Hi, we need a drive-through truck sampling station for grain and feed terminals: a gantry over one lane, with an operator's cabin up there and a probe that dips into the load. Today people climb on the trucks with a hand spear, and that has to stop. We'd sell about three a year. Aim for €180,000 ex works, without the concrete.

Trucks are up to 4.0 m high, 2.55 m wide and 16.5 m long, and arrive from either end. Leave at least 3.2 m between kerbs. The probe must get from the top of a full load down to 1.5 m above the road, at points spread over at least 0.7 m across the truck, and be down and up again within 40 s. Settled grain resists with up to 2.7 kN going in and grips with 1.5 kN coming out. Don't punch holes in truck floors. Take up to 10 kg a point; the lab keeps about 1.5 litres as a fair cut and the rest goes back in the truck. No truck may leave with the probe in its load. There's also a bypass road on the right, 5.5 m wide from our kerb, that the operator must be able to shut.

It stands outdoors all year in dust and in wind up to 1 kN/m², so IP54 outside. Nothing may rise above 15 m. The hired crane lifts 5 t at a time. Power is 3 × 400 V, 32 A. The customer builds the stair: its top is 4.87 m above the road and ends 5.15 m left of the lane's centre line. Fitters will work on the roof, so plan guards at least 1.1 m high. The operator needs heating and a clear view of the probe.

# The design

**What stands over the truck**

The first question is who moves along the lane, the probe or the truck. A travelling probe would need about 13 m of runway to cover a long trailer, plus hoses and cables that follow it. The truck can already move, so I fix the cabin and let the driver pull forward between points. The probe keeps only a cross axis and a lift. With €180,000 to spend, that settles it.

Four steel frames at 3250, 2700 and 3250 mm spacing stand on two concrete islands, 3520 mm apart at the kerbs. Posts and cross beams are 200 mm H sections in S355, welded from sawn flats with 12 mm flanges and an 8 mm web. A bolted splice at 3.95 m lets each head travel as a flat piece 5.2 m long. Sockets cast on site may lie 10 mm out, so the base plates have 44 mm holes for M24 bolts. Thick washers are welded over them once the frame is plumb.

The cabin, 6060 × 2440 × 3070 mm, sits on four feet between the middle frames. Each foot is only 156 mm from a post's web. At 30 kN a foot the bearer sees 4.7 kNm, or 19 MPa on its 248 cm³. The posts are weak along the lane, so crossed 60.3 × 3 tubes brace the middle bay. Wind on the cabin's front is 6.06 × 3.07 m × 1 kN/m² = 18.6 kN. That puts roughly 18.6 / 4 / cos 50° = 7.2 kN in each brace, against a pinned buckling load of 26 kN.

A bar hangs on chains beyond each end frame, its underside at 4.53 m. That is 50 mm below the cabin, so a truck that is too high touches the bar first.

**Pushing a lance into settled grain**

A rope hoist can only push with the weight of lance and slide, about 1 kN, and the grain wants 2.7 kN. I use a closed loop of 12B-1 roller chain, which pushes and pulls, with its motor at roof level where a fitter can reach it. Going in, the chain supplies 2.7 − 1.0 = 1.7 kN. Coming out, it carries 1.5 + 1.0 + 0.1 = 2.6 kN. The inverter is limited to 3 kN. A 1.5 kW motor gives 10 Nm × 38 / 0.064 m = 5.9 kN before losses, and its 20 Nm spring brake holds twice that. At the momentary peak of 5.4 kN the torque is 345 Nm. The gearbox is held by a tab 86 mm from the shaft's axis, which bends the 35 mm C45 head shaft with 4.0 kN × 0.154 m = 0.62 kNm at the nearest bearing: about 160 MPa with the torque, where C45 yields at about 300.

A telescopic lance would park lower, but both air paths would need sliding seals in dust. The 15 m limit allows one piece, parked with its top at 12.9 m. The outer tube is 88.9 × 3 mm stainless, and left bare, because paint would rub off in the bush and reach the grain. Fully down, 3.5 m hangs free below the guide bush. It buckles at about 29 kN, ten times the thrust.

For the truck's floor, the lance sits in a sprung block on the slide. Two springs, 26 N/mm together and preloaded by 45 mm, let the tip yield at 45 × 26 N plus 0.8 kN of lance, or 2.0 kN. A switch trips 40 mm later, at 3.0 kN, and 30 mm remain to stop in. With 10 mm less preload it would trip at 2.7 kN, and dense grain could stop the lance early. Below 1.6 m the lift creeps at 50 mm/s.

The guide frame hangs from a trolley on a 140 × 180 × 8 box beam and runs in a recess of the cabin, in front of a tall window. Hanging about 0.3 m in front of the beam, its 5 kN makes 1.5 kNm. Rollers on a lower guide 2.1 m further down take that as 0.7 kN. Counter-rollers under the beam hold the trolley down if the lift pushes at its peak. The beam's tracks stand 5 mm proud, so they can be milled after welding.

A module 3 rack and a 25-tooth pinion move the trolley. Reaching 0.3 m/s in half a second takes 500 kg × 0.6 m/s² = 0.3 kN. The drive is limited to 1.6 kN, which leaves the rest for wind and dirt.

**From tip to jar**

An auger inside the lance would grind kernels and add a motor at its head, so air lifts the sample. It goes down the ring between two tubes, turns in the tip and returns up the inner tube. Above the tip's 36 mm mouth, one bore of 38.4 mm runs through the lance's sample path; 20 m/s takes 83 m³/h there and 100 in the 42 mm hoses; whether a bought 2.2 kW side channel blower supplies that under load has to be worked out. The hoses hang in loops in front of the cabin and continue through the roof.

A stainless cyclone collects the sample. Its barrel is 650 mm long; with 350 mm it would hold 11.8 litres below its outlet tube, only about 9 kg of wheat. A gate valve drops the sample through a funnel on to a spreading cone. A gutter 50 mm wide catches about a sixth of the falling ring for a 5 litre jar; the rest falls down a chute to the truck. Gutter and spreader come out with a hatch for cleaning. The cyclone's foot and the funnel are the same part.

**Holding the truck still**

A sideways push of about 1 kN at the tip yields the lowered tube (205 MPa × 16.8 cm³ / 3.5 m). No spring helps there, so the truck must stay put. Booms stand 17.9 m apart, and a signal at each end faces the driver. A boom opens, the trolley moves and a signal turns green only while the lance is fully up.

A third, long boom drops to the right over the bypass. Unbalanced it needs about 0.95 kNm at its pivot; the drive gives 1.5 kNm and has a counterweight. All three drives are bought.

**Build and repair**

At three a year I pay for no moulds or casting patterns. Frames are sawn and welded, plates laser cut, shafts and plastic guide rollers turned. Except for the two recess walls, the cabin's 2 mm skin comes from 1250 mm coil, so wide faces have a seam down the middle.

The frames go up first. Then the fitted cabin is lowered between the beams with 27 mm to spare on each side. Platform, walkway and ladder follow, then the guide frame, and then the lance from above. The lower guide is set to the hanging rollers before it is welded in.

Head plate and flange are reamed together for their dowels; with the plate off, the slide lifts out. The tip unscrews from the road with the lance down. Cables reach the trolley and slide through energy chains. Five stop buttons and the roof wicket's key switch take the torque off both axes and drop the brakes.

**Against the brief**

- Truck height 4.0 m: met, 4.53 m clear. Kerbs: met, 3.52 m. Truck length: met for a truck standing between the booms, 17.9 m apart; sampling along its whole length takes it past them.
- Depth: met, 1.36 m above the road where the lower limit switch trips, 40 mm before the buffer. Spread: only just met. The buffers allow 0.8 m, but the limit switches trip 40 mm before each and leave about 0.72 m, so they must be set with care.
- Cycle: met by calculation. 12.1 s down, 5.6 s of creep and 13.2 s up make 31 s plus ramps.
- Thrust and grip: met. The drive gives both, and the floor switch trips 0.3 kN above the thrust.
- Truck floors: to be tested, at 3.0 kN and at the 3.8 kN that the springs reach at the end of their travel. A floor above 1.6 m is hit at 250 mm/s, and 30 mm then lasts 0.12 s. Whether the lift stops in that has to be worked out; if not, its peak and the weight make 6.4 kN, and the creep must begin higher. The thrust also acts 128 mm in front of the sprung block's rods, and the friction from that isn't in these forces.
- 10 kg a point: met for the cyclone. It holds 26.5 litres below its outlet tube, which is 11 kg of light oats at 0.42 kg a litre. Lifting 10 kg within 40 s, some eight times the air's own weight, isn't shown and hangs on the blower.
- Lab cut: missed. It is up to 4.4 litres from a full cyclone, so a bought divider must bring it down to 1.5 and return the rest; with under 60 mm free between gutter and jar, its place has to be worked out. The cut's fairness is to be tested.
- Rest back in the truck: missed for a badly parked one. The chute clears the side wall by about 0.2 m on a centred truck, and the kerbs allow 0.48 m of offset. The chute must end 0.5 m further in, which leaves 0.2 m for grain that drifts in the wind; its way past the floor beams and the moved console has to be worked out.
- No leaving with the lance down: missed in part. For points over 12.3 m behind the bumper, or only 5.6 m when the truck comes from the other end, it stands through the open boom ahead. Then only the red signal holds it, and further on the driver has passed that too. Both booms, with their signals, must stand more than 16.5 m from the lance. Islands that long would take 48 t more concrete, so separate footings, and the cables' way to them, have to be worked out.
- Bypass: met, 6.19 m beyond the kerb.
- Wind: bracing along the lane met; the frames across it, the parked lance and its hoses are to be checked. Upright, the long boom catches 2.2 kNm, more than its drive's 1.5, so crank and brake must be shown to hold it.
- IP54: met. Barrier drives are bought to IP54, geared motors and signals to IP55, and the other electrical parts outdoors to IP65 or better. Explosive grain dust is still open: its zones must be laid down, and blower, valve and motors chosen to suit.
- Total height: met, 12.9 m.
- Crane: met by estimate; the cabin is the heaviest steel lift at about 4 t and has to be weighed.
- Supply: met. Lift, traverse, blower and heater draw 18.6 A on the worst phase; a boom adds up to 4 A.
- Stair: met at 4.87 m and 5.15 m.
- Guards: railings met at 1.25 m, the ladder's wicket only just, at 1.10 m. At the bridge by the trolley, steel bars of 20 × 40 mm reach 1.25 m too, where chains would sag to 1.05 m. They are bolted, because the front one must come off before the head plate is lifted. Missed under that front bar: the lift's drive passes 0.26 m below it and leaves no room for a knee rail, so a fitter could fall through beside the trolley. There is a harness eye; a guard that clears drive and hoses has to be worked out. Missed too at the deck's rear edge, 0.5 m behind the other bar: the rail there is 0.55 m high and must become a full railing.
- View: missed from the desk, where the side wall of the recess hides the probe and a camera has to show it; partly met from the middle of the cabin, where the tall window shows the lance, but from straight behind it the guide frame's foot plate hides the spot where it enters the load. The console must move to the tall window, with the camera's picture for that spot. Heating: a 2 kW heater is fitted, but the floor, the middle roof and the recess walls have no insulation and must get it; the heat loss has to be worked out, then tested in frost.
- Price: not costed. The fixed cabin, the one-piece lance, bought drives and the absence of tooling serve it.

One more weak spot remains. At full traverse the guide frame's foot guard is 17 mm from the recess wall, and I expect the buffer to use 14 mm of that. A welded wall may be out by the 3 mm left, so stiffer buffers must go in.

The model that follows doesn't have the booms further out, the divider, the longer chute, the moved console, the guard under the front bar, the rear railing, the added insulation or the stiffer buffers yet. Next:

1. Work out the booms' footings, the guard under the bridge's front bar, the dust zones, the blower and the lift's stop, and check the frames, the parked lance, its hoses and the long boom for wind; nothing is released before that.
2. Choose the divider and work out the heat loss, then redraw chute, console and insulation, which hold up the cabin.
3. Cost the result before the build starts.
4. Test the tip on truck floors, which can follow during the build.

design.py (build123d, millimetres) builds the pieces and their assembly, and ends with product, the parts list, where each made piece names the folder of its shop programs. Part 1 of 6:

FILE: design.py
"""Drive-through truck sampling portal: a cabin over the lane, and a suction lance that traverses and dips into the load."""

import math
from collections import defaultdict
from contextlib import contextmanager

from build123d import *


X, Y, Z = Vector(1, 0, 0), Vector(0, 1, 0), Vector(0, 0, 1)
SIDES = (-1, 1)
UP, DOWN = (Align.CENTER, Align.CENTER, Align.MIN), (Align.CENTER, Align.CENTER, Align.MAX)

S235, S355, C45, SHEET = "mild steel S235", "structural steel S355", "steel C45", "steel DC01"
STAINLESS, ALUMINIUM = "stainless steel 304", "aluminium 6063-T6"
RED, WHITE, DARK, GREY = "#d8401c paint", "#f4f4ee paint", "#2a3032 paint", "#a9b4b8 paint"
ZINC, BRIGHT, RUBBER = "zinc steel", "stainless steel", "black rubber"


# Stock sections: w lies along x and h along y.
def flat(w, h):
    return {"type": "rect", "w": w, "h": h}


def hollow(w, h, wall):
    return {"type": "box", "w": w, "h": h, "wall": wall, "r": 2 * wall}


def channel(w, h, wall):
    return {"type": "channel", "w": w, "h": h, "wall": wall}


def pipe(d, wall):
    return {"type": "tube", "d": d, "wall": wall}


def rod(d):
    return {"type": "round", "d": d}


def grid(dx, dy, x=0, y=0):
    """The four corners of a rectangle dx by dy about (x, y)."""
    return [(x + i * dx / 2, y + j * dy / 2) for i in SIDES for j in SIDES]


def holes_at(points, d):
    return [(x, y, d) for x, y in points]


def rectangle(x0, y0, x1, y1):
    return [(x0, y0), (x1, y0), (x1, y1), (x0, y1)]


def centred(w, h):
    return rectangle(-w / 2, -h / 2, w / 2, h / 2)


# Metric fasteners: coarse pitch, across flats, height of a bolt's head, height of a nut, clearance hole.
PITCH = {3: 0.5, 4: 0.7, 5: 0.8, 6: 1, 8: 1.25, 10: 1.5, 12: 1.75, 16: 2, 20: 2.5, 24: 3}
FLATS = {6: 10, 8: 13, 10: 16, 12: 18, 16: 24, 20: 30, 24: 36}
HEAD = {6: 4, 8: 5.3, 10: 6.4, 12: 7.5, 16: 10, 20: 12.5, 24: 15}
NUT = {6: 5.2, 8: 6.8, 10: 8.4, 12: 10.8, 16: 14.8, 20: 18}
CLEAR = {3: 3.4, 4: 4.5, 5: 5.5, 6: 6.6, 8: 9, 10: 11, 12: 13.5, 16: 17.5, 20: 22, 24: 26}

# Every cut edge is deburred with a flap disc before it is welded or painted.
EDGE_BREAK = 0.3  # the router's chamfer on the door leaf and the plinths' plates, which hands meet


# ---------------------------------------------------------------- sizes: islands and barriers
KERB_X, ISLAND_H, ISLAND_W, ISLAND_END = 1760, 300, {-1: 1760, 1: 2400}, {-1: 12100, 1: 10600}
KERB_Y, NOSE_Y, NOSE_BACK, NOSE_FLAT, NOSE_H, NOSE_LEAN = -7000, -8500, -7280, 500, 620, 200
FAR_BLOCK, FAR_BLOCK_AT = (1300, 900, 570), (2560, 9500)
BARRIER_X, BARRIER_Y, BARRIER, BARRIER_LID = -2740, (-6930, 11000), (520, 460, 1160), 170
PLINTH, PLINTH_T, PLINTH_PLATE_T, PLINTH_FLANGE = (600, 560, 1210), 4, 12, 45
BARRIER_BOLTS = grid(400, BARRIER[1] + 44)
PLINTH_BOLTS = grid(500, PLINTH[1] + PLINTH_FLANGE)
PLINTH_PORT, PLINTH_PORT_Z, BARRIER_KICK = 32, 930, (20, 55)
SCANNER_Z, SCANNER_LEAD = 400, 6
BARRIER_Z = ISLAND_H + PLINTH[2] + 2 * PLINTH_PLATE_T
BOOM, BOOM_L, BOOM_TAIL, BOOM_Z, BOOM_Y = hollow(120, 55, 3), 3400, 180, 1030, 290
BOOM_BOLTS, BOOM_PLATE, BOOM_LAMPS = grid(60, 240), (100, 280, 5), (980, 2100, 3150)
GATE_AT, GATE, GATE_PIVOT, GATE_HEAD = (2450, -6600), (820, 500, 1230), (210, -330, 1030), (200, -140, 440)
GATE_BOLTS = grid(700, GATE[1] + 44)
GATE_LOWER, GATE_LOWER_L, GATE_UPPER, GATE_UPPER_L, GATE_LAP = hollow(180, 80, 3), 3600, hollow(150, 73, 2), 3950, 300
GATE_PLAY = GATE_LOWER["h"] - 2 * GATE_LOWER["wall"] - GATE_UPPER["h"]
GATE_ROOT_BOLTS = [(side * 58, z) for side in SIDES for z in (30, 80, 130, 350)] + [(0, 130)]
GATE_SPLICE_BOLTS, NUT_PLATE_T = [(side * 48, z) for side in SIDES for z in (130, 185, 240)], 15
SIGNAL_AT, SIGNAL, SIGNAL_Z = ((-2730, -7520), (-2680, 11750)), (370, 160, 480), 2010
POLE, POLE_L, POLE_FOOT, POLE_BOLTS, POLE_GUSSET = pipe(60.3, 3), 2460, (260, 260, 12), grid(190, 190), (90, 400)
DUCT_X, DUCT_Z, DUCT_D, DUCT_POST_Y = 2710, 150, 100, 1680
CONE_H, CONE_FOOT, CONES = 880, 560, ((0, -7050, 0), (0, 9880, 0), (2480, 8160, ISLAND_H))

# ---------------------------------------------------------------- sizes: portal
SPAN, FRAME_Y, GROUT = 5000, (-4600, -1350, 1350, 4600), (520, 460, 50)
BASE, BASE_T, ANCHORS = (450, 400), 25, grid(300, 300)
ANCHOR_HOLE, ANCHOR_WASHER = 44, (80, 80, 12)  # the sockets may lie 10 off their places
H_SIZE, H_FLANGE_T, H_WEB_T = 200, 12, 8
H_FLANGE, H_WEB = flat(H_FLANGE_T, H_SIZE), flat(H_SIZE - 2 * H_FLANGE_T, H_WEB_T)
LIGHT_SIZE, LIGHT_FLANGE_T = 140, 10
LIGHT_FLANGE, LIGHT_WEB = flat(LIGHT_FLANGE_T, LIGHT_SIZE), flat(LIGHT_SIZE - 2 * LIGHT_FLANGE_T, 6)
BASE_Z, SPLICE_Z, SPLICE_T, SPLICE_W, BEAM_TOP = ISLAND_H + GROUT[2], 3950, 20, 220, 4800
SPLICE_BOLTS, RIB_T, HAUNCH, FOOT_GUSSET = grid(90, 124), 10, 220, (120, 170)
POST_L, STUB_L = SPLICE_Z - SPLICE_T - BASE_Z - BASE_T, BEAM_TOP - H_FLANGE_T - SPLICE_Z - SPLICE_T
BEAM_L, BEAM_BOTTOM = SPAN - H_SIZE, BEAM_TOP - H_SIZE
PURLIN_L, BEARER_L = FRAME_Y[1] - FRAME_Y[0] - H_WEB_T, FRAME_Y[2] - FRAME_Y[1] - H_WEB_T
BEARER_SIZE, BEARER_SEAT, PURLIN_SEAT = 180, BEAM_BOTTOM - HAUNCH + RIB_T, BEAM_BOTTOM + H_FLANGE_T  # both lie on ribs or flanges while they are welded
BEARER_WEB = flat(BEARER_SIZE - 2 * LIGHT_FLANGE_T, LIGHT_WEB["h"])
BRACE, BRACE_ANGLE, BRACE_Z, BRACE_X = pipe(60.3, 3), 50, 2180, 35
BRACE_L = BEARER_L / math.cos(math.radians(BRACE_ANGLE))
TRAY, TRAY_Z, TRAY_L, TRAY_GUSSET = channel(200, 50, 5), 2975, FRAME_Y[3] + H_SIZE / 2, (160, 145)
ARM_X, ARM_FOOT, ARM_TOP, ARM_KNEE, ARM_REACH = 2330, (220, 200, 12), 5780, 750, 1850
ARM_ROOT, ARM_WEB, ARM_WEB_L, HANGER_Y = 170, flat(8, LIGHT_SIZE), 720, 1750
LINK_WIRE, LINK_PITCH, LINK_W, LINKS = 10, 65, 22, 10
EYE_H, EYE_HOLE, EYE_W = 70, 24, 56
EYE_SEAT, CHAIN_L = EYE_H + EYE_HOLE / 2 - 1.75, LINKS * LINK_PITCH
HEIGHT_BAR, HEIGHT_BAR_L, CAP_T, VENT = pipe(300, 5), 4840, 5, 10

# ---------------------------------------------------------------- sizes: cabin, measured from its middle
CABIN_X, CABIN_W, CABIN_D, CABIN_Z = -110, 6060, 2440, (4580, 7650)
RECESS_W, RECESS_D, SKIN_T = 1260, 600, 2
BLOCK_W, CABIN_H, RECESS_Y = (CABIN_W - RECESS_W) / 2, CABIN_Z[1] - CABIN_Z[0], CABIN_D / 2 - RECESS_D
BLOCK_X = (RECESS_W + BLOCK_W) / 2
CORNER, FLOOR_BEAM, ROOF_BEAM = hollow(100, 100, 3), hollow(100, 250, 4), hollow(100, 150, 3)
WALL = SKIN_T + CORNER["w"]
ROOM_W, ROOM_D, CHEEK_L = BLOCK_W - 2 * WALL, CABIN_D - 2 * WALL, RECESS_D - CORNER["w"]
LINK_L, TIE_L = RECESS_W + 2 * SKIN_T, 2 * (RECESS_Y - WALL)
POST_X, POST_Y = [x + way * (SKIN_T + CORNER["w"] / 2) for x, way in ((RECESS_W / 2, 1), (CABIN_W / 2, -1))], [y - SKIN_T - CORNER["w"] / 2 for y in (RECESS_Y, CABIN_D / 2)]
POSTS = [(i * POST_X[a], j * POST_Y[b]) for i in SIDES for j in SIDES for a, b in ((1, 1), (0, 1), (0, 0))]
FLOOR_JOIST, FLOOR_T, FLOOR_LAP, LINING_T = 375, 5, 20, 80
CABIN_FOOT, PASSAGE_RAIL_Z = (140, 56, CABIN_Z[0] + SKIN_T - BEARER_SEAT - BEARER_SIZE), 5900
FLOOR_Z, CEILING_Z = CABIN_Z[0] + SKIN_T + FLOOR_BEAM["h"] + FLOOR_T, CABIN_Z[1] - SKIN_T - ROOF_BEAM["h"]
FASCIA, BASE_TRIM = channel(140, 15, 2), flat(50, 3)
WINDOW, PANE, WINDOW_Z = (980, 1450), (730, 1240), 6560
TALL_WINDOW, TALL_PANE, TALL_WINDOW_Z, SHUTTER_H = (1160, 2310), (1020, 2170), 6090, 170
WINDOW_LAP, WINDOW_PROUD, WINDOW_DEPTH, PANE_T, REBATE = 20, 14, 80, 24, 15
WINDOW_JOINT = 5  # all round, filled with elastic PU sealant, in which the PVC frame can grow
DRIP = (2, [(1, 40), (1, 0), (60, -12)], 1120)
SHUTTER_DRIP = (2, [(1, 40), (1, 0), (28, -6)], 1180)
PAD, PAD_H, PAD_PLATE, PAD_X, PAD_Y = hollow(110, 110, 5), 108, (250, 110, 12), (765, 2905), 1160
DOOR_AXIS, DOOR_W, DOOR_T, DOOR_Z, DOOR_GAP = (-CABIN_W / 2 - 50, -1075), 900, 40, (4880, 6980), (14, 10)
JAMB, DOOR_RAIL, HINGE_LEVELS, HANDLE_AT, SPINDLE_RISE = hollow(80, 80, 3), hollow(30, 30, 2), (5150, 6600), (820, 1050), 25
DOOR_Y, DOOR_LEVELS = (JAMB["w"] - ROOM_D / 2, -180), (FLOOR_Z - FLOOR_T + JAMB["w"], 6960)
DOORWAY = rectangle(DOOR_Y[0], DOOR_LEVELS[0], DOOR_Y[1], DOOR_LEVELS[1])
HOLDER_L, STRIKE_T = 35, 6

# ---------------------------------------------------------------- sizes: platform, walkway, railings and ladder
DECK_BEAM, EDGE_BEAM, GRATING_T = channel(150, 60, 6), hollow(250, 150, 5), 30
PLATFORM_X, PLATFORM_Y = (-2980, -715), 1170
PLATFORM_Z = CABIN_Z[1] + PAD_H + PAD_PLATE[2] + DECK_BEAM["w"]
PLATFORM_W, PLATFORM_D = PLATFORM_X[1] - PLATFORM_X[0], 2 * (PLATFORM_Y - DECK_BEAM["h"])
BRIDGE_Y, BRIDGE_BEAM_Y, LEDGE = (-470, 570), (600, PLATFORM_Y), flat(40, 20)
RECESS_DECK, KNEE_X, KNEE_Z, KNEE_POSTS, TOE_BOARD = ((-655, 715), (575, 1160)), (-655, 785), (7790, 8460), (-600, 40, 680), flat(5, 150)
BRIDGE_RAIL, BRIDGE_RAIL_Y, LUG, LUG_H = flat(20, 40), 670, (28, CLEAR[10], 6), 25  # a lug's width, hole and thickness; the height of its hole
LANDING_BEAM, LANDING_W, LANDING_Z, ROOT_T = channel(220, 80, 6), 960, 4840, 12
LANDING_ROOT = SKIN_T - ROOT_T - CABIN_W / 2
LANDING_X, LANDING_D = LANDING_ROOT - LANDING_W, 2 * (PLATFORM_Y - LANDING_BEAM["h"])
WALKWAY_Y, WALKWAY_L = (-940, 500), 1040  # beyond its end the site's own stair goes on, which isn't drawn
LANDING_JOIST_L = LANDING_W - 2 * LANDING_BEAM["h"]
RAIL_TUBE, BALUSTER, BALUSTER_L, BALUSTER_PITCH, RAIL_END, RAIL_RISE = hollow(40, 40, 3), rod(16), 1150, 110, 60, 50
RAIL_PLATE, RAIL_BOLTS, RAIL_DROP, RAIL_STUB_L = (170, 140, 10), grid(116, 70), 75, 180
# A railing: the name of its rails, its number of spaces, the places at which a post stands.
ROOF_FRONT, ROOF_SIDE, ROOF_RETURN = ("Long rail", 20, (2, 10, 18)), ("Side rail", 14, (2, 12)), ("Short rail", 4, (1, 3))
LANDING_FRONT, LANDING_REAR, WALKWAY_SIDE = ("Landing rail", 8, (2, 8)), ("Landing rail", 8, (0, 6)), ("Landing rail", 8, (1, 7))
LANDING_RAIL_X, DOOR_STOP_X = -3570, -3840
CORNER_RAIL_X, CORNER_RAIL_L = LANDING_X - 45, 130
TIE_PLATE = (100, 100, 6)
LADDER_AT, LADDER_Z, STILE, RUNG, RUNG_PITCH, RUNGS = (-3210, 775), (LANDING_Z + GRATING_T + TIE_PLATE[2], 9190), flat(50, 15), rod(25), 280, 11
HOOP, HOOP_R, HOOP_LEG, HOOP_LEVELS = flat(5, 50), 325, 420, (7540, 9165)
CAGE_BAR, CAGE_ANGLES, CAGE_Z = flat(5, 40), (-84, -42, 0, 42, 84), (7380, 9190)
STRUT, STRUT_L, LADDER_TIES = flat(40, 5), 420, (5300, 7380)
GAP_POST_X, GAP_POST_Z = -3105, (PLATFORM_Z - STILE["w"], LADDER_Z[1])
STEP_W, WICKET, WICKET_Z, WICKET_AXIS = 200, (570, 600, 24), 8450, (47, 20)  # the axis from the rear stile's middle and inside

# ---------------------------------------------------------------- sizes: what the cabin holds
RECEIVER_AT, BARREL, BARREL_L, CONE_R, CONE_L, CONE_LIP, OUTLET_D = (1050, -700), pipe(254, 2), 650, 40, 180, 15, 70
FUNNEL_Z, RECEIVER_Z, CHUTE_W, CHUTE_FRONT_T = 5400, 5700, 170, 4
SPOUT, SPOUT_X, SPOUT_Z, SPREADER, SPREADER_Z, SPREADER_STAY = channel(54, 40, 2), (-15, 150), 5285, (90, 45), 5330, rod(12)  # the gutter falls at 45 degrees
HATCH, HATCH_WAY, HATCH_Z, HATCH_SCREWS = (160, 220, 3), (110, 196), 5282, grid(136, 180)
JAR, JAR_X, JAR_RING = (170, 240), 190, (200, 174, 6)
LID_D, LID_T, LID_FLANGE_T, GASKET_T, LID_SCREWS = 300, 3, 8, 2, [(140 * math.cos(k * math.pi / 3), 140 * math.sin(k * math.pi / 3)) for k in range(6)]
GATE_VALVE, VALVE_SCREWS, VALVE_FLANGE_T, VALVE_STROKE = (120, 32), grid(94, 94), 8, 75
COLUMN, COLUMN_L, COLUMN_Y, COLUMN_FOOT, COLUMN_BOLTS, RING_T = hollow(60, 60, 3), 1300, -200, (160, 160, 8), grid(120, 120), 12
RING_LEVELS = (FUNNEL_Z + CONE_L + 2, RECEIVER_Z + CONE_L + CONE_LIP + 100)
PORT, INLET_AT, PORT_RISE, VORTEX_L = pipe(42.4, 2), (85, -30), 80, 300
HOSE_D, CUFF_D, CUFF_LAP, CUFF_REACH = 52, 56, 40, 20  # one bore from the tip to the cyclone keeps the air above 20 m/s
BLOWER_AT, BLOWER_BOLTS, BLOWER_FOOT = (1080, 750), grid(290, 220), 8
BLOWER_PORTS = [(side * 65, -190, 58) for side in SIDES]
CABINET_AT, CABINET, CABINET_BOLTS = (2700, 300), (800, 400, 1700), grid(700, 300)
PANEL, PANEL_SCREWS = (720, 1400, 3), grid(660, 1340)
PANEL_HOLE, PANEL_WASHER, PANEL_SCREW_L = 9, (18, 1.6), 16  # each boss of the enclosure may lie 1.5 off its place
COVER_AXIS, COVER_GAP, COVER_HINGES, COVER_LOCK, LOCK_D = (CABINET[0] / 2 + 14, 20), 10, (200, 1420), (-340, 850), 22
DIN_L, DIN_LEVELS, BOARD_AT = 620, (520, 250, -80, -520), (200, -300)
DIN_ROWS = ((("Breaker row", -140), ("Blower starter", 60), ("Power supply", 180), ("Barrier contactor", 250)), (("Controller", -120), ("Safety relay", 120)), (("Inverter", -180), ("Inverter", -20)), (("Terminal row", -50),))
BOARD, BOARD_SCREWS, STANDOFF_H = (100, 80, 1.6), grid(90, 70), 10
BOARD_SUPPLY, BOARD_INPUTS, BOARD_OUTPUTS, BOARD_SENSE = (-28, -32), (22, -32), ((-24, 32), (0, 32), (24, 32)), (44, 9)
DESK_AT, DESK = (-1830, -780), (3, [(-640, 1.5), (-600, 1.5), (-600, 748.5), (600, 748.5), (600, 1.5), (640, 1.5)], 600)
DESK_BOLTS, HEATER_AT, DEVICE_SCREWS, DEVICE_PAD = grid(1252, 500), (-1830, 1000), 96, (120, 60, 10)
BEAM_LEVEL, STOP_LEVEL, INLET_LEVEL, EARTH_LEVEL = 1940, 1500, 900, 2300
GROMMET_BORE, GROMMET_HOLE, ROOF_CABLES = 70, 80, {0: 13, 2: 13, 4: 13, 1: 6, 9: 6}
CARRIER_Y = -280
HOSE_BOW = (-40, 120, 8450)  # over its port; 1.3 m of hose lie between cuff and deck, enough for the whole traverse
ROOF_PORTS, GLAND_Y = ((410, 150), (-520, CARRIER_Y), (520, 150)), 80
CAMERA_AT = (-850, 4700)
FLOOR_PORT = (CABINET_AT[0] + GLAND_Y, CABINET_AT[1])

# ---------------------------------------------------------------- sizes: runway and traverse
MAST_X, TRAVERSE, STROKE, THRUST = CABIN_X, 400, 3300, 2700
RUNWAY, RUNWAY_L, RUNWAY_FRONT, RUNWAY_TOP = hollow(140, 180, 8), -2 * PLATFORM_X[1], -620, 7970
TRACK, TRACK_L, TRACK_PROUD, RUNWAY_CAP_T = flat(50, 40), 1300, 5, 10
BEAM_FRONT, RUNWAY_TUBE_L = RUNWAY_FRONT + TRACK_PROUD, RUNWAY_L - 2 * RUNWAY_CAP_T
TRACK_TOP, TRACK_BOTTOM = RUNWAY_TOP + TRACK["h"], RUNWAY_TOP - RUNWAY["h"] - TRACK["h"]
MODULE, PINION_TEETH, RACK_TEETH, BACKLASH = 3, 25, 97, 0.15
RACK, RACK_L, RACK_PITCH_Y = flat(30, 30), RACK_TEETH * math.pi * MODULE, -498
RACK_SCREWS, RACK_SCREW_Y, RACK_LINE = (-400, -135, 135, 400), -515, RACK["w"] / 2 - MODULE
PINION_Y, PINION_Z = RACK_PITCH_Y + MODULE * PINION_TEETH / 2, RUNWAY_TOP + 3
PINION_FACE, PINION_HUB, PINION_L, PINION_BORE = 30, 50, 46, 25
ROLLER_D, ROLLER_W, ROLLER_STUD, ROLLER_PLAY = 35, 18, 16, 0.04  # cam followers KRE 35, whose eccentric collars set the play
ROLLER_COLLAR, LOCK_WASHER = (20, 10), (30.7, 17, 3.4)
ROLLER_R = ROLLER_D / 2 + ROLLER_PLAY
TROLLEY_T, DECK_Z, DECK_W = 20, TRACK_TOP + 3, 270
CHEEK_REAR, CHEEK_Z, STEER_X = RUNWAY_FRONT - 3, (7700, 8065), 100
TRAVEL_PILOT, TRAVEL_BOLTS = 110, grid(92, 92)  # IEC flange 160
BUFFER_D, BUFFER_L, SWITCH_D, SWITCH_GAP, SWITCH_NUT_T = 40, 35, 18, 3, 4
TRAVEL_BUFFER_D = 75  # it stops the driven trolley from full speed in 14 mm, and the mast has 20 to the cabin's wall
OVERRUN = 40  # a limit switch looks at its target from the side, and sees it this far before the buffer
END_STOP_T, END_STOP_Z, END_BUFFER = 15, (7800, 7920), (-685, 7880)
TRAVEL_SWITCH, SWITCH_CAM, CAM_Y = (110, -395), (90, 160, 10), -460
DECK_REAR, PINION_GUARD_H = PINION_Y + 90, 50
SILL, SILL_TOP = channel(50, 50, 5), 5890
CARRIER, CARRIER_ENDS, CARRIER_R, CARRIER_APEX, CARRIER_TRAY, CARRIER_TRAY_X = (56, 40), (-360, -60), 100, 360, channel(80, 40, 3), (-440, 620)  # energy chain
CARRIER_BED = PLATFORM_Z + GRATING_T + CARRIER_TRAY["wall"]
CARRIER_TOP = CARRIER_BED + 2 * CARRIER_R

# ---------------------------------------------------------------- sizes: guide frame and lift
MAST_W, MAST_PLATE_T, FOOT_Z, HEAD_Z = 420, 15, 4900, 8685
MAST_FRONT, MAST_REAR, LANCE_Y, SLIDE_Y, SHAFT_Y = -1160, -655, -1010, -880, -751
RAIL, REAR_POST, SLIDE_TRACK = hollow(90, 70, 4), hollow(60, 60, 4), channel(65, 30, 6)
RAIL_L, RAIL_GAP = HEAD_Z - FOOT_Z - 2 * MAST_PLATE_T, MAST_W - 2 * RAIL["w"]
RAIL_REAR, REAR_POST_X = MAST_FRONT + RAIL["h"], (MAST_W - REAR_POST["w"]) / 2
TRACK_X = MAST_W / 2 - REAR_POST["w"]
HEAD_BOLTS, HEAD_DOWELS, DOWEL = grid(2 * REAR_POST_X, 100, 0, -1000), [(side * REAR_POST_X, -1000) for side in SIDES], (10, 28)
TIE_LEVELS = (5600, 6500, 7300, 8100)
WEB_T, WEB_TOP, CROSS_TIE, CROSS_TIE_Z = 10, 8260, hollow(60, 90, 6), 8205
GUIDE_D, GUIDE_W, GUIDE_X, GUIDE_LEVELS = 180, 80, 118, (6050, 8900)
GUIDE_ROLLERS = {f"{level} {hand} roller": (side, z) for level, z in zip(("lower", "upper"), GUIDE_LEVELS) for hand, side in zip(("left", "right"), SIDES)}
GUIDE_LUG_T, GUIDE_LUG_W, GUIDE_LUG_H = 20, 50, GUIDE_LEVELS[1] - HEAD_Z - MAST_PLATE_T
BEARING_BORE, BEARING_D, BEARING_W, BEARING_RING, BEARING_INSET = 25, 52, 15, 33.6, 5  # 6205-2RS
AXLE_COLLAR = LANCE_Y - GUIDE_W / 2 + BEARING_INSET - RAIL_REAR - GUIDE_LUG_T
AXLE_SEAT = GUIDE_W - 2 * BEARING_INSET
AXLE_STUD, AXLE_STUD_L, AXLE_RELIEF, AXLE_RELIEF_L = 16, GUIDE_LUG_T - 1, 13, 3.5
CHAIN_PITCH, SPROCKET_TEETH, CHAIN_W, CHAIN_H, TOOTH_W = 19.05, 21, 22, 16, 11  # ISO 606 12B-1
SPROCKET_R = CHAIN_PITCH / 2 / math.sin(math.pi / SPROCKET_TEETH)
SPROCKET_TIP, SPROCKET_HUB, SPROCKET_L = 68, 70, 40
HEAD_SHAFT_Z, IDLER_Z, SHAFT_D, SHAFT_COLLAR = 8800, 5019, 35, (42, 18)
SHAFT_LEFT, IDLER_RIGHT, GEARBOX_X, PILLOW_RING = -105, 68, (75, 195), (17.5, 25.5)
KEY_W, KEY_H, KEY_SEAT, SPROCKET_KEY, GEARBOX_KEY = 10, 8, 5, (-14, 36), (135, 90)  # DIN 6885; middle and length
PILLOW_X, PILLOW_H, PILLOW_L, PILLOW_W, PILLOW_FOOT, PILLOW_BOLTS, PILLOW_HOLE = (-85, 41), 48, 167, 48, 18, 127, 17  # UCP 207
PEDESTAL = flat(50, HEAD_SHAFT_Z - PILLOW_H - HEAD_Z - MAST_PLATE_T)
TORQUE_BOLT = (-685, 8745)
HOOD_X, HOOD_TOP, HOOD_SCREW = (-110, 66), 8895, 15
STOP_X, SWITCH_X, SWITCH_TAB, TAB_Y = -75, 100, (44, 110, 10), -825
BUSH_D, BUSH_L, BUSH_FLANGE, BUSH_FLANGE_T, BUSH_SCREWS = 110, 80, 160, 15, grid(96, 96, 0, LANCE_Y)
BUSH_RING_T = 6
GUARD_T, GUARD_H, GUARD_DEPTH = 2, 480, 300
GUARD_SCREWS = grid(MAST_W - RAIL["w"], 380, 0, GUARD_H / 2)
LOOP_BOX, LOOP_BOX_X, LOOP_BOX_RISE, GLAND = (140, 300, 100), 105, 85, (24, 20)
GLANDS = [(x, z) for z in (28, 72) for x in (-48, -16, 16, 48)]
LIFT_CARRIER, LIFT_CARRIER_ENDS = (18, 18), ((-52, 8520), (-REAR_POST_X, 6900))  # energy chain
CROSS_TIE_Y, CHEEK_X, END_X = SHAFT_Y + 10, (MAST_W + DECK_W) / 4, TRAVERSE + MAST_W / 2 + BUFFER_L

# ---------------------------------------------------------------- sizes: slide and lance, the slide
SLIDE_W, SLIDE_Z, SLIDE_T, SLIDE_BACK, BACK_T = 230, (8250, 8650), 15, -850, 10
SLIDE_FRONT, SLIDE_ROLLERS = -905, (8300, 8600)
COMBI_D, COMBI_W = 52.5, 17
BLOCK, BLOCK_L, ROD_X, ROD_D, ROD_STEP, CUSHION = flat(150, 50), 170, 28, 20, 30, 70
ROD_L, BLOCK_Y = SLIDE_Z[1] - SLIDE_Z[0] - 2 * SLIDE_T, SLIDE_Y - 2
BLOCK_Z, BLOCK_SCREWS = SLIDE_Z[0] + SLIDE_T, grid(116, 110, 0, BLOCK_L / 2)
# The two springs give 26 N/mm. With the lance's weight the tip yields at 2.0 kN; the floor switch trips 40 mm on, at 3.0 kN, and 30 mm are left to stop in.
SPRING_WIRE, SPRING_D, SPRING_COILS, SPRING_FREE, SPRING_L = 6, 46, 16, 245, ROD_L - BLOCK_L
LINER_D, LINER_SEAT, LINER_L, ROD_WAY, ROD_PLAY = 26, 25.95, 30, 21, 0.1
ANCHOR_Z, ANCHOR_SCREWS, FLOOR_SWITCH, FLOOR_SWITCH_L = 8560, grid(50, 2 * CHAIN_PITCH), (65, BLOCK_Z + BLOCK_L + 40), 32
OUTER, INNER, RISER, BRANCH = pipe(88.9, 3), pipe(42.4, 2), pipe(60.3, 2), pipe(33.7, 2.5)
TIP_Z, OUTER_Z = 4620, (4800, 9640)
NOSE_L, TIP_THREAD, TIP_PITCH, TIP_ENGAGED, REDUCER_L = 30, 76, 2, 20, 45
INNER_Z, SPIDER_LEVELS = TIP_Z + 35, (4900, 7200)
FIN_T, LANCE_FLANGE_T = 12, 10
BRANCH_X, BRANCH_Y, BRANCH_Z, BRANCH_BEND = 100, -940, 9090, 70
BOSS = flat(50, 50)
STAY_T, STAY_LEVELS = 15, (9930, 10600, 11550)
RISER_TOP, NECK_FOOT, NECK_Z, NECK_DROP = 12300, OUTER_Z[1] + 20, 12450, 130  # the top of the lance
NECK_BEND, NECK_SWING, BRANCH_NECK, BRANCH_SWING = 365, 62, 410, 66  # both necks end 350 before the hose pipes, which is the width of the hoses' loops
HOSE_EYE, HOSE_EYE_Z, HOSE_EYES = PORT["d"] + 0.4, 8560, ((255, -1320), (350, -1320))
HOSE_PIPE_Z, HOSE_PIPE_PATH = HOSE_EYE_Z - 80, (160, 180, 780)  # up, radius of its bend, back

# ---------------------------------------------------------------- shared shapes

PIECES = {}


def title(make):
    return make.__name__.removeprefix("make_").replace("_", " ").capitalize()


def made(material, finish, **more):
    """Enters a piece that the shop makes in the list of pieces."""
    def enter(make):
        PIECES[title(make)] = {"folder": make.__name__.removeprefix("make_"), "material": material, "finish": finish, **more}
        return make
    return enter


def bought(what, finish=ZINC, **more):
    """Enters a bought piece in the list of pieces."""
    def enter(make):
        PIECES[title(make)] = {"bought": what, "finish": finish, **more}
        return make
    return enter


def thread(d, start, way, length, male=False, pitch=None):
    return {"male": male, "d": d, "pitch": pitch or PITCH[d], "from": list(Vector(start)), "to": list(Vector(start) + way * length)}


def bar(section, length, holes=(), mitres=(0, 0)):
    """Sawn stock along z. holes: (mouth, way in, diameter, depth); mitres: the slant of the two cuts across x."""
    kind, wall = section["type"], section.get("wall")
    spare = section.get("w", section.get("d")) if any(mitres) else 0
    with BuildPart() as part:
        with BuildSketch(Plane.XY.offset(-spare)):
            if kind in ("round", "tube"):
                Circle(section["d"] / 2)
                if wall:
                    Circle(section["d"] / 2 - wall, mode=Mode.SUBTRACT)
            elif kind == "box":
                RectangleRounded(section["w"], section["h"], section["r"])
                RectangleRounded(section["w"] - 2 * wall, section["h"] - 2 * wall, section["r"] - wall, mode=Mode.SUBTRACT)
            elif kind == "channel":
                Rectangle(section["w"], section["h"], align=(Align.CENTER, Align.MIN))
                with Locations((0, wall)):
                    Rectangle(section["w"] - 2 * wall, section["h"], align=(Align.CENTER, Align.MIN), mode=Mode.SUBTRACT)
            else:
                Rectangle(section["w"], section["h"])
        extrude(amount=length + 2 * spare)
        if spare:
            for z, mitre, keep in zip((0, length), mitres, (Keep.TOP, Keep.BOTTOM)):
                split(bisect_by=Plane((0, 0, z), z_dir=(-math.tan(math.radians(mitre)), 0, 1)), keep=keep)
        for mouth, way, d, depth in holes:
            with Locations(Plane(mouth, z_dir=way)):
                Cylinder(d / 2, depth, align=UP, mode=Mode.SUBTRACT)
    return part.part


def plate(thickness, outline, holes=(), windows=(), radius=0):
    """A flat piece on z = 0. outline: its corners, or a diameter; holes: (x, y, diameter); windows: further outlines."""
    with BuildPart() as part:
        with BuildSketch() as sketch:
            if isinstance(outline, list):
                Polygon(*outline, align=None)
            else:
                Circle(outline / 2)
            if radius:
                fillet(sketch.vertices(), radius)
            for window in windows:
                Polygon(*window, align=None, mode=Mode.SUBTRACT)
            for x, y, d in holes:
                with Locations((x, y)):
                    Circle(d / 2, mode=Mode.SUBTRACT)
        extrude(amount=thickness, dir=Z)
    return part.part


def folded(fold, holes=()):
    """Sheet folded about z. fold: (thickness, corners of the sheet's middle, length); the inside radius is one thickness."""
    thickness, corners, length = fold
    with BuildPart() as part:
        with BuildSketch():
            with BuildLine() as line:
                FilletPolyline(*corners, radius=1.5 * thickness)
            for side in (Side.LEFT, Side.RIGHT):
                add(Face(line.wire().offset_2d(thickness / 2, side=side, closed=True)))
        extrude(amount=length, dir=Z)
        for mouth, way, d in holes:
            with Locations(Plane(mouth, z_dir=way)):
                Cylinder(d / 2, 3 * thickness, mode=Mode.SUBTRACT)
    return part.part


def turned(profile):
    """A round piece about z, from the corners (radius, z) of half its section."""
    with BuildPart() as part:
        with BuildSketch(Plane.XZ):
            Polygon(*profile, align=None)
        revolve(axis=Axis.Z)
    return part.part


def hexagon(flats, height):
    """A hexagon on z = 0 with its corners chamfered."""
    corner, edge = flats / math.sqrt(3), 0.062 * flats
    with BuildPart() as part:
        with BuildSketch():
            RegularPolygon(corner, 6)
        extrude(amount=height)
        add(turned([(0, 0), (flats / 2, 0), (corner + 0.1, edge), (corner + 0.1, height - edge), (flats / 2, height), (0, height)]), mode=Mode.INTERSECT)
    return part.part


def hex_bolt(d, length):
    with BuildPart() as part:
        add(hexagon(FLATS[d], HEAD[d]))
        Cylinder(d / 2, length, align=DOWN)
        chamfer(part.edges().sort_by(Axis.Z)[0], 0.6)
    return part.part


def hex_nut(d, height=None):
    with BuildPart() as part:
        add(hexagon(FLATS[d], height or NUT[d]))
        Hole(d / 2)
    return part.part


def cap_screw(d, length):
    head, key = {3: (5.5, 2.5), 4: (7, 3), 5: (8.5, 4), 6: (10, 5), 8: (13, 6), 10: (16, 8)}[d]
    with BuildPart() as part:
        Cylinder(head / 2, d, align=UP)
        Cylinder(d / 2, length, align=DOWN)
        chamfer(part.edges().sort_by(Axis.Z)[0], min(0.12 * d, 0.6))
        with BuildSketch(Plane.XY.offset(d)):
            RegularPolygon(key / 2, 6, major_radius=False)
        extrude(amount=-0.55 * d, mode=Mode.SUBTRACT)
    return part.part


def set_screw(d, length):
    with BuildPart() as part:
        Cylinder(d / 2, length, align=DOWN)
        chamfer(part.edges().sort_by(Axis.Z)[0], 0.6)
        with BuildSketch():
            RegularPolygon(d / 4, 6, major_radius=False)
        extrude(amount=-d / 2, mode=Mode.SUBTRACT)
    return part.part


# ---------------------------------------------------------------- placing, joining and the order of assembly

PLACES, BODIES, JOINS, ORDER = defaultdict(list), defaultdict(list), [], []
BENCH = [{"frame": Location(), "steps": ORDER, "body": "frame"}]


def laid(at, along=Z, across=None):
    """The place at which a piece's z points along, and its x across."""
    return Plane(at, x_dir=across or (Y if abs(along.X) > 0.9 else X), z_dir=along).location


def motion(way):
    """The way in, turned from the present frame into the product's: one move, or a list of them from the place outward."""
    turn = Location((0, 0, 0), BENCH[-1]["frame"].orientation)
    moves = [(turn * Pos(move)).position for move in (way if isinstance(way, list) else [way])]
    if len(moves) > 1:
        return {"path": [[round(v, 3) for v in move] for move in moves]}
    return {"from": [round(v, 4) for v in moves[0].normalized()], "travel": round(moves[0].length)}


def put(piece, places, way=None, body=None, **joined):
    """One step: puts a copy at a place, or several at a list of places, and joins each to the copies named (weld=..., glue=...)."""
    bench, names = BENCH[-1], []
    for place in places if isinstance(places, list) else [places]:
        PLACES[piece].append(bench["frame"] * place)
        names.append(f"{piece}-{len(PLACES[piece])}")
    BODIES[body or bench["body"]] += names
    for how, others in joined.items():
        JOINS.extend([name, other, how] for name in names for other in ([others] if isinstance(others, str) else others))
    if way == "with":
        bench["steps"][-1]["put"] += names
    elif isinstance(way, str):
        bench["steps"].append({"put": list(names), "in_place": way})
    else:
        bench["steps"].append({"put": list(names), **(motion(way) if way else {})})
    return names if isinstance(places, list) else names[0]


def join(how, copy, *others):
    JOINS.extend([copy, other, how] for other in others)


@contextmanager
def within(frame, body=None):
    """What is put meanwhile is measured from this frame, and belongs to this body."""
    BENCH.append({**BENCH[-1], "frame": BENCH[-1]["frame"] * frame, "body": body or BENCH[-1]["body"]})
    yield
    BENCH.pop()


@contextmanager
def unit(name, way=None, frame=Location(), body=None):
    """What is put meanwhile is built aside, and then brought in as one."""
    with within(frame, body):
        BENCH[-1]["steps"] = steps = []
        yield
        name = f"{name} {sum(step.get('group', '').rpartition(' ')[0] == name for step in ORDER) + 1}"
        step = {"put": [f"@{name}"], **(motion(way) if way else {})}
    ORDER.append({"group": name, "steps": steps})
    BENCH[-1]["steps"].append(step)


def copies(piece, shape):
    return [place * shape for place in PLACES[piece]]


# ---------------------------------------------------------------- fasteners
# On the mast, the lance and the booms, each thread that has no lock nut or lock washer is set with medium threadlocker.

@bought("ISO4017 M24x120")
def make_anchor_bolt():
    return hex_bolt(24, 120)


@bought("ISO4017 M20x65")
def make_splice_bolt():
    return hex_bolt(20, 65)


@bought("ISO4032 M20")
def make_splice_nut():
    return hex_nut(20)


@bought("ISO4017 M16x70")
def make_plinth_bolt():
    return hex_bolt(16, 70)


@bought("ISO4017 M12x80")
def make_signal_bolt():
    return hex_bolt(12, 80)


@bought("ISO4017 M10x30")
def make_railing_bolt():
    return hex_bolt(10, 30)


@bought("ISO4017 M10x40")
def make_bridge_bolt():
    return hex_bolt(10, 40)


@bought("ISO7040 M10")
def make_railing_nut():
    with BuildPart() as part:
        add(hex_nut(10))
        add(turned([(5, NUT[10]), (7.5, NUT[10]), (6.4, NUT[10] + 3), (5, NUT[10] + 3)]))
    return part.part


@bought("ISO4017 M8x25")
def make_floor_bolt():
    return hex_bolt(8, 25)


@bought("ISO4032 M6")
def make_panel_nut():
    return hex_nut(6)


EARTH_STUD_L = 25


@bought("weld-on earth stud M8 with nut and serrated washer", "steel", material=S235, grams=28)
def make_earth_stud():
    with BuildPart() as part:
        Cylinder(9, 8, align=UP)
        Cylinder(4, EARTH_STUD_L, align=UP)
        with Locations((0, 0, 11)):
            add(hexagon(FLATS[8], NUT[8]))
    return part.part


@bought("ISO4762 M3x6")
def make_board_screw():
    return cap_screw(3, 6)


@bought("ISO4017 M16x40")
def make_pillow_bolt():
    return hex_bolt(16, 40)


@bought("ISO4017 M16x110")
def make_tension_screw():
    return hex_bolt(16, 110)


@bought("ISO4017 M12x25")
def make_frame_bolt():
    return hex_bolt(12, 25)


@bought("ISO4017 M12x30")
def make_head_bolt():
    return hex_bolt(12, 30)


@bought("ISO2338 10x28")
def make_head_dowel():
    r, length = DOWEL[0] / 2, DOWEL[1]
    return turned([(0, 0), (r - 1, 0), (r, 1), (r, length - 1), (r - 1, length), (0, length)])


@bought("ISO4017 M12x20")
def make_gate_bolt():
    return hex_bolt(12, 20)


@bought("ISO4032 M16")
def make_tension_nut():
    return hex_nut(16)


@bought("ISO4035 M16x1.5")
def make_stud_nut():
    return hex_nut(16, 8)


@bought("ISO4762 M10x25")
def make_clamp_screw():
    return cap_screw(10, 25)


@bought("ISO4762 M8x25")
def make_flange_screw():
    return cap_screw(8, 25)


@bought("ISO4762 M8x40")
def make_rack_screw():
    return cap_screw(8, 40)


@bought("ISO4762 M8x35")
def make_bush_screw():
    return cap_screw(8, 35)


@bought("ISO4762 M4x8")
def make_guard_screw():
    return cap_screw(4, 8)


@bought("ISO4762 M6x12")
def make_cover_screw():
    return cap_screw(6, 12)


@bought("ISO4762 M6x16")
def make_anchor_screw():
    return cap_screw(6, 16)


@bought("socket cap screw M6 x 16 with captive washer 18 x 1.6, ISO 10644", material="bolt steel 23MnB4", grams=9,
        threads=[thread(6, (0, 0, 0), -Z, PANEL_SCREW_L - PANEL_WASHER[1], male=True)])
def make_panel_screw():
    """Its washer bears on z = 0."""
    with BuildPart() as part:
        Cylinder(PANEL_WASHER[0] / 2, PANEL_WASHER[1], align=UP)
        with Locations((0, 0, PANEL_WASHER[1])):
            add(cap_screw(6, PANEL_SCREW_L))
    return part.part


@bought("ISO4026 M6x8")
def make_grub_screw():
    return set_screw(6, 8)


@bought("ISO4026 M8x12")
def make_sprocket_screw():
    return set_screw(8, 12)


# ---------------------------------------------------------------- islands

def island_middle(side):
    return side * (KERB_X + ISLAND_W[side] / 2)


def nose_outline(side, half, back, front):
    x = island_middle(side)
    return [(x - half, back), (x - NOSE_FLAT / 2, front), (x + NOSE_FLAT / 2, front), (x + half, back)]


def sockets(side):
    """The threaded sockets that are cast into an island: (diameter, mouth)."""
    posts = [(24, (side * SPAN / 2 + x, frame + y, BASE_Z)) for frame in FRAME_Y for x, y in ANCHORS]
    if side > 0:
        return posts + [(16, (GATE_AT[0] + x, GATE_AT[1] + y, ISLAND_H)) for x, y in GATE_BOLTS]
    return posts + [(16, (BARRIER_X + x, at + y, ISLAND_H)) for at in BARRIER_Y for x, y in PLINTH_BOLTS] + pole_sockets(SIGNAL_AT[1])


def pole_sockets(at):
    return [(16, (at[0] + x, at[1] + y, ISLAND_H + NOSE_H)) for x, y in POLE_BOLTS]


def socket_threads(cast_in):
    return [thread(d, mouth, -Z, 5 * d) for d, mouth in cast_in]


def island(side):
    """A cable duct runs along it, and rises beside one post and under the gate, or the barriers and signals."""
    half = ISLAND_W[side] / 2
    risers = [DUCT_POST_Y, *([GATE_AT[1]] if side > 0 else [*BARRIER_Y, *[y for _, y in SIGNAL_AT]])]
    with BuildPart() as part:
        with BuildSketch():
            Polygon(*nose_outline(side, half, KERB_Y, NOSE_Y), *[(island_middle(side) + x, ISLAND_END[side]) for x in (half, -half)], align=None)
        extrude(amount=ISLAND_H, dir=Z)
        chamfer(part.edges().group_by(Axis.Z)[-1], 20)
        with Locations(*[(side * SPAN / 2, y, ISLAND_H) for y in FRAME_Y]):
            Box(*GROUT, align=UP)
        if side < 0:
            with Locations((*SIGNAL_AT[1], ISLAND_H)):
                Box(400, 400, NOSE_H, align=UP)
        for d, mouth in sockets(side):
            with Locations(mouth):
                Cylinder(d / 2, 5 * d, align=DOWN, mode=Mode.SUBTRACT)
        with Locations(Plane((side * DUCT_X, min(risers) - DUCT_D, DUCT_Z), z_dir=Y)):
            Box(DUCT_D + 10, DUCT_D + 10, ISLAND_END[side] - min(risers) + DUCT_D, align=UP, mode=Mode.SUBTRACT)
        with Locations(*[(side * DUCT_X, y, DUCT_Z) for y in risers]):
            Cylinder(DUCT_D / 2, ISLAND_H + NOSE_H, align=UP, mode=Mode.SUBTRACT)
    return part.part


def nose(side, cast_in=()):
    half = ISLAND_W[side] / 2 - 130
    with BuildPart() as part:
        for z, lean in ((ISLAND_H, 0), (ISLAND_H + NOSE_H, NOSE_LEAN)):
            with BuildSketch(Plane.XY.offset(z)):
                Polygon(*nose_outline(side, half - lean, NOSE_BACK, NOSE_Y + 25 + lean), align=None)
        loft(ruled=True)
        for d, mouth in cast_in:
            with Locations(mouth):
                Cylinder(d / 2, 5 * d, align=DOWN, mode=Mode.SUBTRACT)
        if cast_in:
            with Locations((-DUCT_X, SIGNAL_AT[0][1], ISLAND_H)):
                Cylinder(DUCT_D / 2, NOSE_H, align=UP, mode=Mode.SUBTRACT)
    return part.part


CONCRETE, YELLOW = "#8c9084 paint", "#e2c84e paint"


@bought("concrete traffic island, cast on site, with cable duct and cast-in sockets, 1760 wide", CONCRETE, material="concrete", grams=25.9e6, threads=socket_threads(sockets(-1)))
def make_left_island():
    return island(-1)


@bought("concrete traffic island, cast on site, with cable duct and cast-in sockets, 2400 wide", CONCRETE, material="concrete", grams=32.1e6, threads=socket_threads(sockets(1)))
def make_right_island():
    return island(1)


@bought("precast concrete island nose, 1500 wide", YELLOW, material="concrete", grams=1.48e6, threads=socket_threads(pole_sockets(SIGNAL_AT[0])))
def make_left_nose():
    return nose(-1, pole_sockets(SIGNAL_AT[0]))


@bought("precast concrete island nose, 2140 wide", YELLOW, material="concrete", grams=2.0e6)
def make_right_nose():
    return nose(1)


@bought("precast concrete guard block", YELLOW, material="concrete", grams=1.2e6)
def make_guard_block():
    with BuildPart() as part:
        with BuildSketch():
            Rectangle(*FAR_BLOCK[:2])
        extrude(amount=FAR_BLOCK[2], taper=14)
    return part.part


@bought("traffic cone 900", "#f05a1e plastic", material="PVC", grams=6000)
def make_traffic_cone():
    with BuildPart() as part:
        with BuildSketch():
            RectangleRounded(CONE_FOOT, CONE_FOOT, 80)
        extrude(amount=50)
        add(turned([(0, 50), (175, 50), (30, CONE_H), (0, CONE_H)]))
        add(turned([(0, 0), (178, 0), (25, CONE_H), (0, CONE_H)]), mode=Mode.SUBTRACT)
    return part.part


# ---------------------------------------------------------------- portal

@made(S355, RED)
def make_base_plate():
    return plate(BASE_T, centred(*BASE), holes_at(ANCHORS, ANCHOR_HOLE), radius=10)


@made(S355, RED)
def make_anchor_washer():
    """Covers the wide hole, and is welded on once the frame stands plumb."""
    return plate(ANCHOR_WASHER[2], centred(*ANCHOR_WASHER[:2]), [(0, 0, CLEAR[24])], radius=5)


@made(S355, RED)
def make_post_flange():
    return bar(H_FLANGE, POST_L)


@made(S355, RED)
def make_post_web():
    return bar(H_WEB, POST_L)


def gusset(thickness, run, rise, land=20):
    return plate(thickness, [(0, 0), (run, 0), (run, land), (land, rise), (0, rise)])


@made(S355, RED)
def make_foot_gusset():
    return gusset(RIB_T, *FOOT_GUSSET, land=35)


@made(S355, RED)
def make_splice_plate():
    return plate(SPLICE_T, centred(SPLICE_W, SPLICE_W), holes_at(SPLICE_BOLTS, CLEAR[20]), radius=5)


@made(S355, RED)
def make_stub_flange():
    return bar(H_FLANGE, STUB_L)


@made(S355, RED)
def make_stub_web():
    return bar(H_WEB, STUB_L)


@made(S355, RED)
def make_post_cap():
    return bar(H_FLANGE, H_SIZE)


@made(S355, RED)
def make_rib():
    """A stiffener between two flanges; its corners are sniped to clear the web's welds."""
    half, depth, snipe = H_WEB["w"] / 2, (H_SIZE - H_WEB_T) / 2, 15
    return plate(RIB_T, [(snipe - half, 0), (half - snipe, 0), (half, snipe), (half, depth), (-half, depth), (-half, snipe)])


@made(S355, RED)
def make_beam_flange():
    return bar(H_FLANGE, BEAM_L)


@made(S355, RED)
def make_beam_web():
    return bar(H_WEB, BEAM_L)


@made(S355, RED)
def make_haunch_web():
    leg, snipe = HAUNCH - RIB_T / math.sqrt(2), 15
    return plate(H_WEB_T, [(snipe, 0), (leg, 0), (0, leg), (0, snipe)])


@made(S355, RED)
def make_haunch_flange():
    return bar(flat(RIB_T, H_SIZE), HAUNCH * math.sqrt(2), mitres=(45, -45))


@made(S355, RED)
def make_purlin_flange():
    return bar(LIGHT_FLANGE, PURLIN_L)


@made(S355, RED)
def make_purlin_web():
    return bar(LIGHT_WEB, PURLIN_L)


@made(S355, RED)
def make_bearer_flange():
    return bar(LIGHT_FLANGE, BEARER_L)


@made(S355, RED)
def make_bearer_web():
    return bar(BEARER_WEB, BEARER_L)


@made(S355, RED)
def make_side_brace():
    return bar(BRACE, BRACE_L, [((-BRACE["d"] / 2, 0, 150), X, VENT, 2 * BRACE["wall"])], (BRACE_ANGLE, BRACE_ANGLE))


@made(S355, RED)
def make_side_tray():
    return bar(TRAY, TRAY_L)


@made(S355, RED)
def make_tray_gusset():
    return gusset(RIB_T, *TRAY_GUSSET)


@made(S355, RED)
def make_arm_foot():
    return plate(ARM_FOOT[2], centred(*ARM_FOOT[:2]), radius=5)


ARM_Z, ARM_UNDER = BEAM_TOP + ARM_FOOT[2], ARM_TOP - LIGHT_SIZE


@made(S355, RED)
def make_arm_cheek():
    """It leans out at 45 degrees; y is the product's z."""
    knee = ARM_ROOT / 2 + ARM_UNDER - ARM_Z
    return plate(RIB_T, [(-ARM_ROOT / 2, ARM_Z), (ARM_ROOT / 2, ARM_Z), (knee, ARM_UNDER), (knee, ARM_TOP), (ARM_KNEE, ARM_TOP)])


@made(S355, RED)
def make_arm_web():
    return bar(ARM_WEB, ARM_WEB_L, mitres=(-45, 0))


@made(S355, RED)
def make_jib_flange():
    return bar(LIGHT_FLANGE, ARM_REACH - ARM_KNEE)


@made(S355, RED)
def make_jib_web():
    return bar(LIGHT_WEB, ARM_REACH - ARM_KNEE)

def eye(width, height, hole, thickness):
    """It stands on y = 0, with its hole at that height."""
    with BuildPart() as part:
        with BuildSketch():
            Rectangle(width, height, align=(Align.CENTER, Align.MIN))
            with Locations((0, height)):
                Circle(width / 2)
                Circle(hole / 2, mode=Mode.SUBTRACT)
        extrude(amount=thickness)
    return part.part


@made(S355, RED)
def make_chain_eye():
    return eye(EYE_W, EYE_H, EYE_HOLE, RIB_T)


def chain(wire, pitch, width, ways, first=0):
    """From the origin, a link along each way, in the plane y = 0 and across it by turns; first: the turn of the first one."""
    inside, r = pitch - wire / 10, (width + wire) / 2
    with BuildPart() as link:
        with BuildSketch(Plane.XZ, mode=Mode.PRIVATE) as path:
            SlotOverall(inside + wire, 2 * r, rotation=90)
        with BuildSketch():
            with Locations((r, 0)):
                Circle(wire / 2)
        sweep(path=path.sketch.wire())
    with BuildPart() as part:
        start = Vector()
        for k, way in enumerate(ways):
            with Locations(laid(start + way * pitch / 2, way, Y.cross(way)) * Rot(Z=first + 90 * k)):
                add(link.part)
            start += way * pitch
    return part.part


@bought("long-link chain DIN 763 10 x 65, ten links, the end ones quick links", ZINC, material=S235, grams=1150)
def make_hanger_chain():
    return chain(LINK_WIRE, LINK_PITCH, LINK_W, [-Z] * LINKS)


@made(S235, RED)
def make_height_bar():
    return bar(HEIGHT_BAR, HEIGHT_BAR_L)


@made(S235, RED)
def make_bar_cap():
    return plate(CAP_T, HEIGHT_BAR["d"] - HEIGHT_BAR["wall"], [(0, 15 - HEIGHT_BAR["d"] / 2 + HEIGHT_BAR["wall"], VENT)])


# ---------------------------------------------------------------- barriers and signals

PLINTH_HALF = (PLINTH_T, [(x * (PLINTH[0] - PLINTH_T) / 2, y * (PLINTH[1] - PLINTH_T) / 2) for x, y in ((-1, 0), (-1, 1), (1, 1), (1, 0))], PLINTH[2])
CABLE_WAY = 60


@made(S235, GREY)
def make_plinth_half():
    return folded(PLINTH_HALF, [((0, (PLINTH[1] - PLINTH_T) / 2, PLINTH_PORT_Z), Y, PLINTH_PORT)])


@made(S235, GREY)
def make_plinth_foot():
    return plate(PLINTH_PLATE_T, centred(PLINTH[0] + 20, PLINTH[1] + 2 * PLINTH_FLANGE), [(0, 0, CABLE_WAY), *holes_at(PLINTH_BOLTS, CLEAR[16])], radius=10)


@made(S235, GREY)
def make_plinth_top():
    return plate(PLINTH_PLATE_T, centred(*PLINTH[:2]), [(0, 0, CABLE_WAY), *holes_at(BARRIER_BOLTS, 12)], radius=2 * PLINTH_T)


def barrier_housing(size, lid, bolts, bolt, pivot):
    """A cabinet with a lid, a set-back base, a foot flange, and the bore of the boom's shaft along y."""
    w, d, h = size
    with BuildPart() as part:
        with BuildSketch():
            RectangleRounded(w, d, 25)
        extrude(amount=h)
        fillet(part.edges().group_by(Axis.Z)[-1], 22)
        with BuildSketch(Plane.XY.offset(h - lid)):
            Rectangle(w, d)
            RectangleRounded(w - 12, d - 12, 19, mode=Mode.SUBTRACT)
        extrude(amount=8, mode=Mode.SUBTRACT)
        inset, rise = BARRIER_KICK
        with BuildSketch():
            Rectangle(w, d)
            RectangleRounded(w - 2 * inset, d - 2 * inset, 5, mode=Mode.SUBTRACT)
        extrude(amount=rise, mode=Mode.SUBTRACT)
        Box(w - 2 * inset, d + 84, 10, align=UP)
        with Locations(*bolts):
            Hole(CLEAR[bolt] / 2, 10)
        with Locations(Plane(pivot, z_dir=Y)):
            Cylinder(25.05, 400, mode=Mode.SUBTRACT)
    return part.part


BARRIER_UNIT = "barrier drive IP54 with its own control, 230 V geared brake motor, crank, balance spring, end switches and hand release"
GATE_UNIT = "long-boom barrier drive IP54 with its own control, 400 V geared brake motor, crank, balance springs, end switches and hand release"


@bought(BARRIER_UNIT, "#f07410 paint", material=S235, grams=85000)
def make_barrier_drive():
    return barrier_housing(BARRIER, BARRIER_LID, BARRIER_BOLTS, 12, (0, BARRIER[1] / 2, BOOM_Z))


HUB_FACE = BOOM_Y - BOOM["h"] / 2


@bought(BARRIER_UNIT, GREY, material=S235, grams=9000, threads=[thread(12, (x, y, 0), -Z, 20) for x, y in BOOM_BOLTS])
def make_barrier_hub():
    """The shaft along z, with the plate for the boom on z = 0."""
    with BuildPart() as part:
        Box(BOOM["w"], 300, 20, align=DOWN)
        Cylinder(25, HUB_FACE - BARRIER[1] / 2 + 199.9, align=DOWN)
        with Locations(*BOOM_BOLTS):
            Hole(6)
    return part.part


@made(ALUMINIUM, WHITE)
def make_boom():
    """The wall at the hub is bolted, and the bolts are reached through the other; the lamps' lead runs inside."""
    side, wall = BOOM["h"] / 2, BOOM["wall"] + 1
    bolts = [((x, way * side, BOOM_TAIL + z), -Y * way, d, wall) for x, z in BOOM_BOLTS for way, d in ((1, CLEAR[12]), (-1, 25))]
    leads = [((0, side, BOOM_TAIL), -Y, VENT, wall), *[((BOOM["w"] / 2, 0, BOOM_TAIL + x), -X, VENT, wall) for x in BOOM_LAMPS]]
    return bar(BOOM, BOOM_L, bolts + leads)


@made(S235, ZINC)
def make_boom_plate():
    """Inside the boom: spreads the bolts' load on its thin wall."""
    return plate(BOOM_PLATE[2], centred(*BOOM_PLATE[:2]), [(0, 0, 2 * VENT), *holes_at(BOOM_BOLTS, CLEAR[12])], radius=5)


def end_plug(section, rim=3):
    """Its rim lies on z = 0, and its skirt grips inside the tube."""
    wall = section["wall"]
    with BuildPart() as part:
        for inset, amount, mode in ((0, rim, Mode.ADD), (wall - 0.02, -15, Mode.ADD), (wall + 2, -15, Mode.SUBTRACT)):
            with BuildSketch():
                if "d" in section:
                    Circle(section["d"] / 2 - inset)
                else:
                    RectangleRounded(section["w"] - 2 * inset, section["h"] - 2 * inset, max(section["r"] - inset, 1))
            extrude(amount=amount, mode=mode)
    return part.part


@bought("ribbed end plug for tube 120 x 55", "white plastic", material="LDPE", grams=28)
def make_boom_plug():
    return end_plug(BOOM)


@bought("ribbed end plug for tube 150 x 73", "white plastic", material="LDPE", grams=42)
def make_gate_plug():
    return end_plug(GATE_UPPER)


@bought("ribbed end plug for tube 60.3", "white plastic", material="LDPE", grams=12)
def make_pole_plug():
    return end_plug(POLE)


@bought("boom lamp, red LED, IP67, 24 V, self-adhesive", "red plastic", material="PC", grams=60)
def make_boom_lamp():
    with BuildPart() as part:
        with BuildSketch():
            SlotOverall(70, 40)
        extrude(amount=38)
        fillet(part.edges().group_by(Axis.Z)[-1], 15)
    return part.part


GATE_SCANNER_SCREWS = [(GATE[0] / 2, side * DEVICE_SCREWS / 2, SCANNER_Z) for side in SIDES]
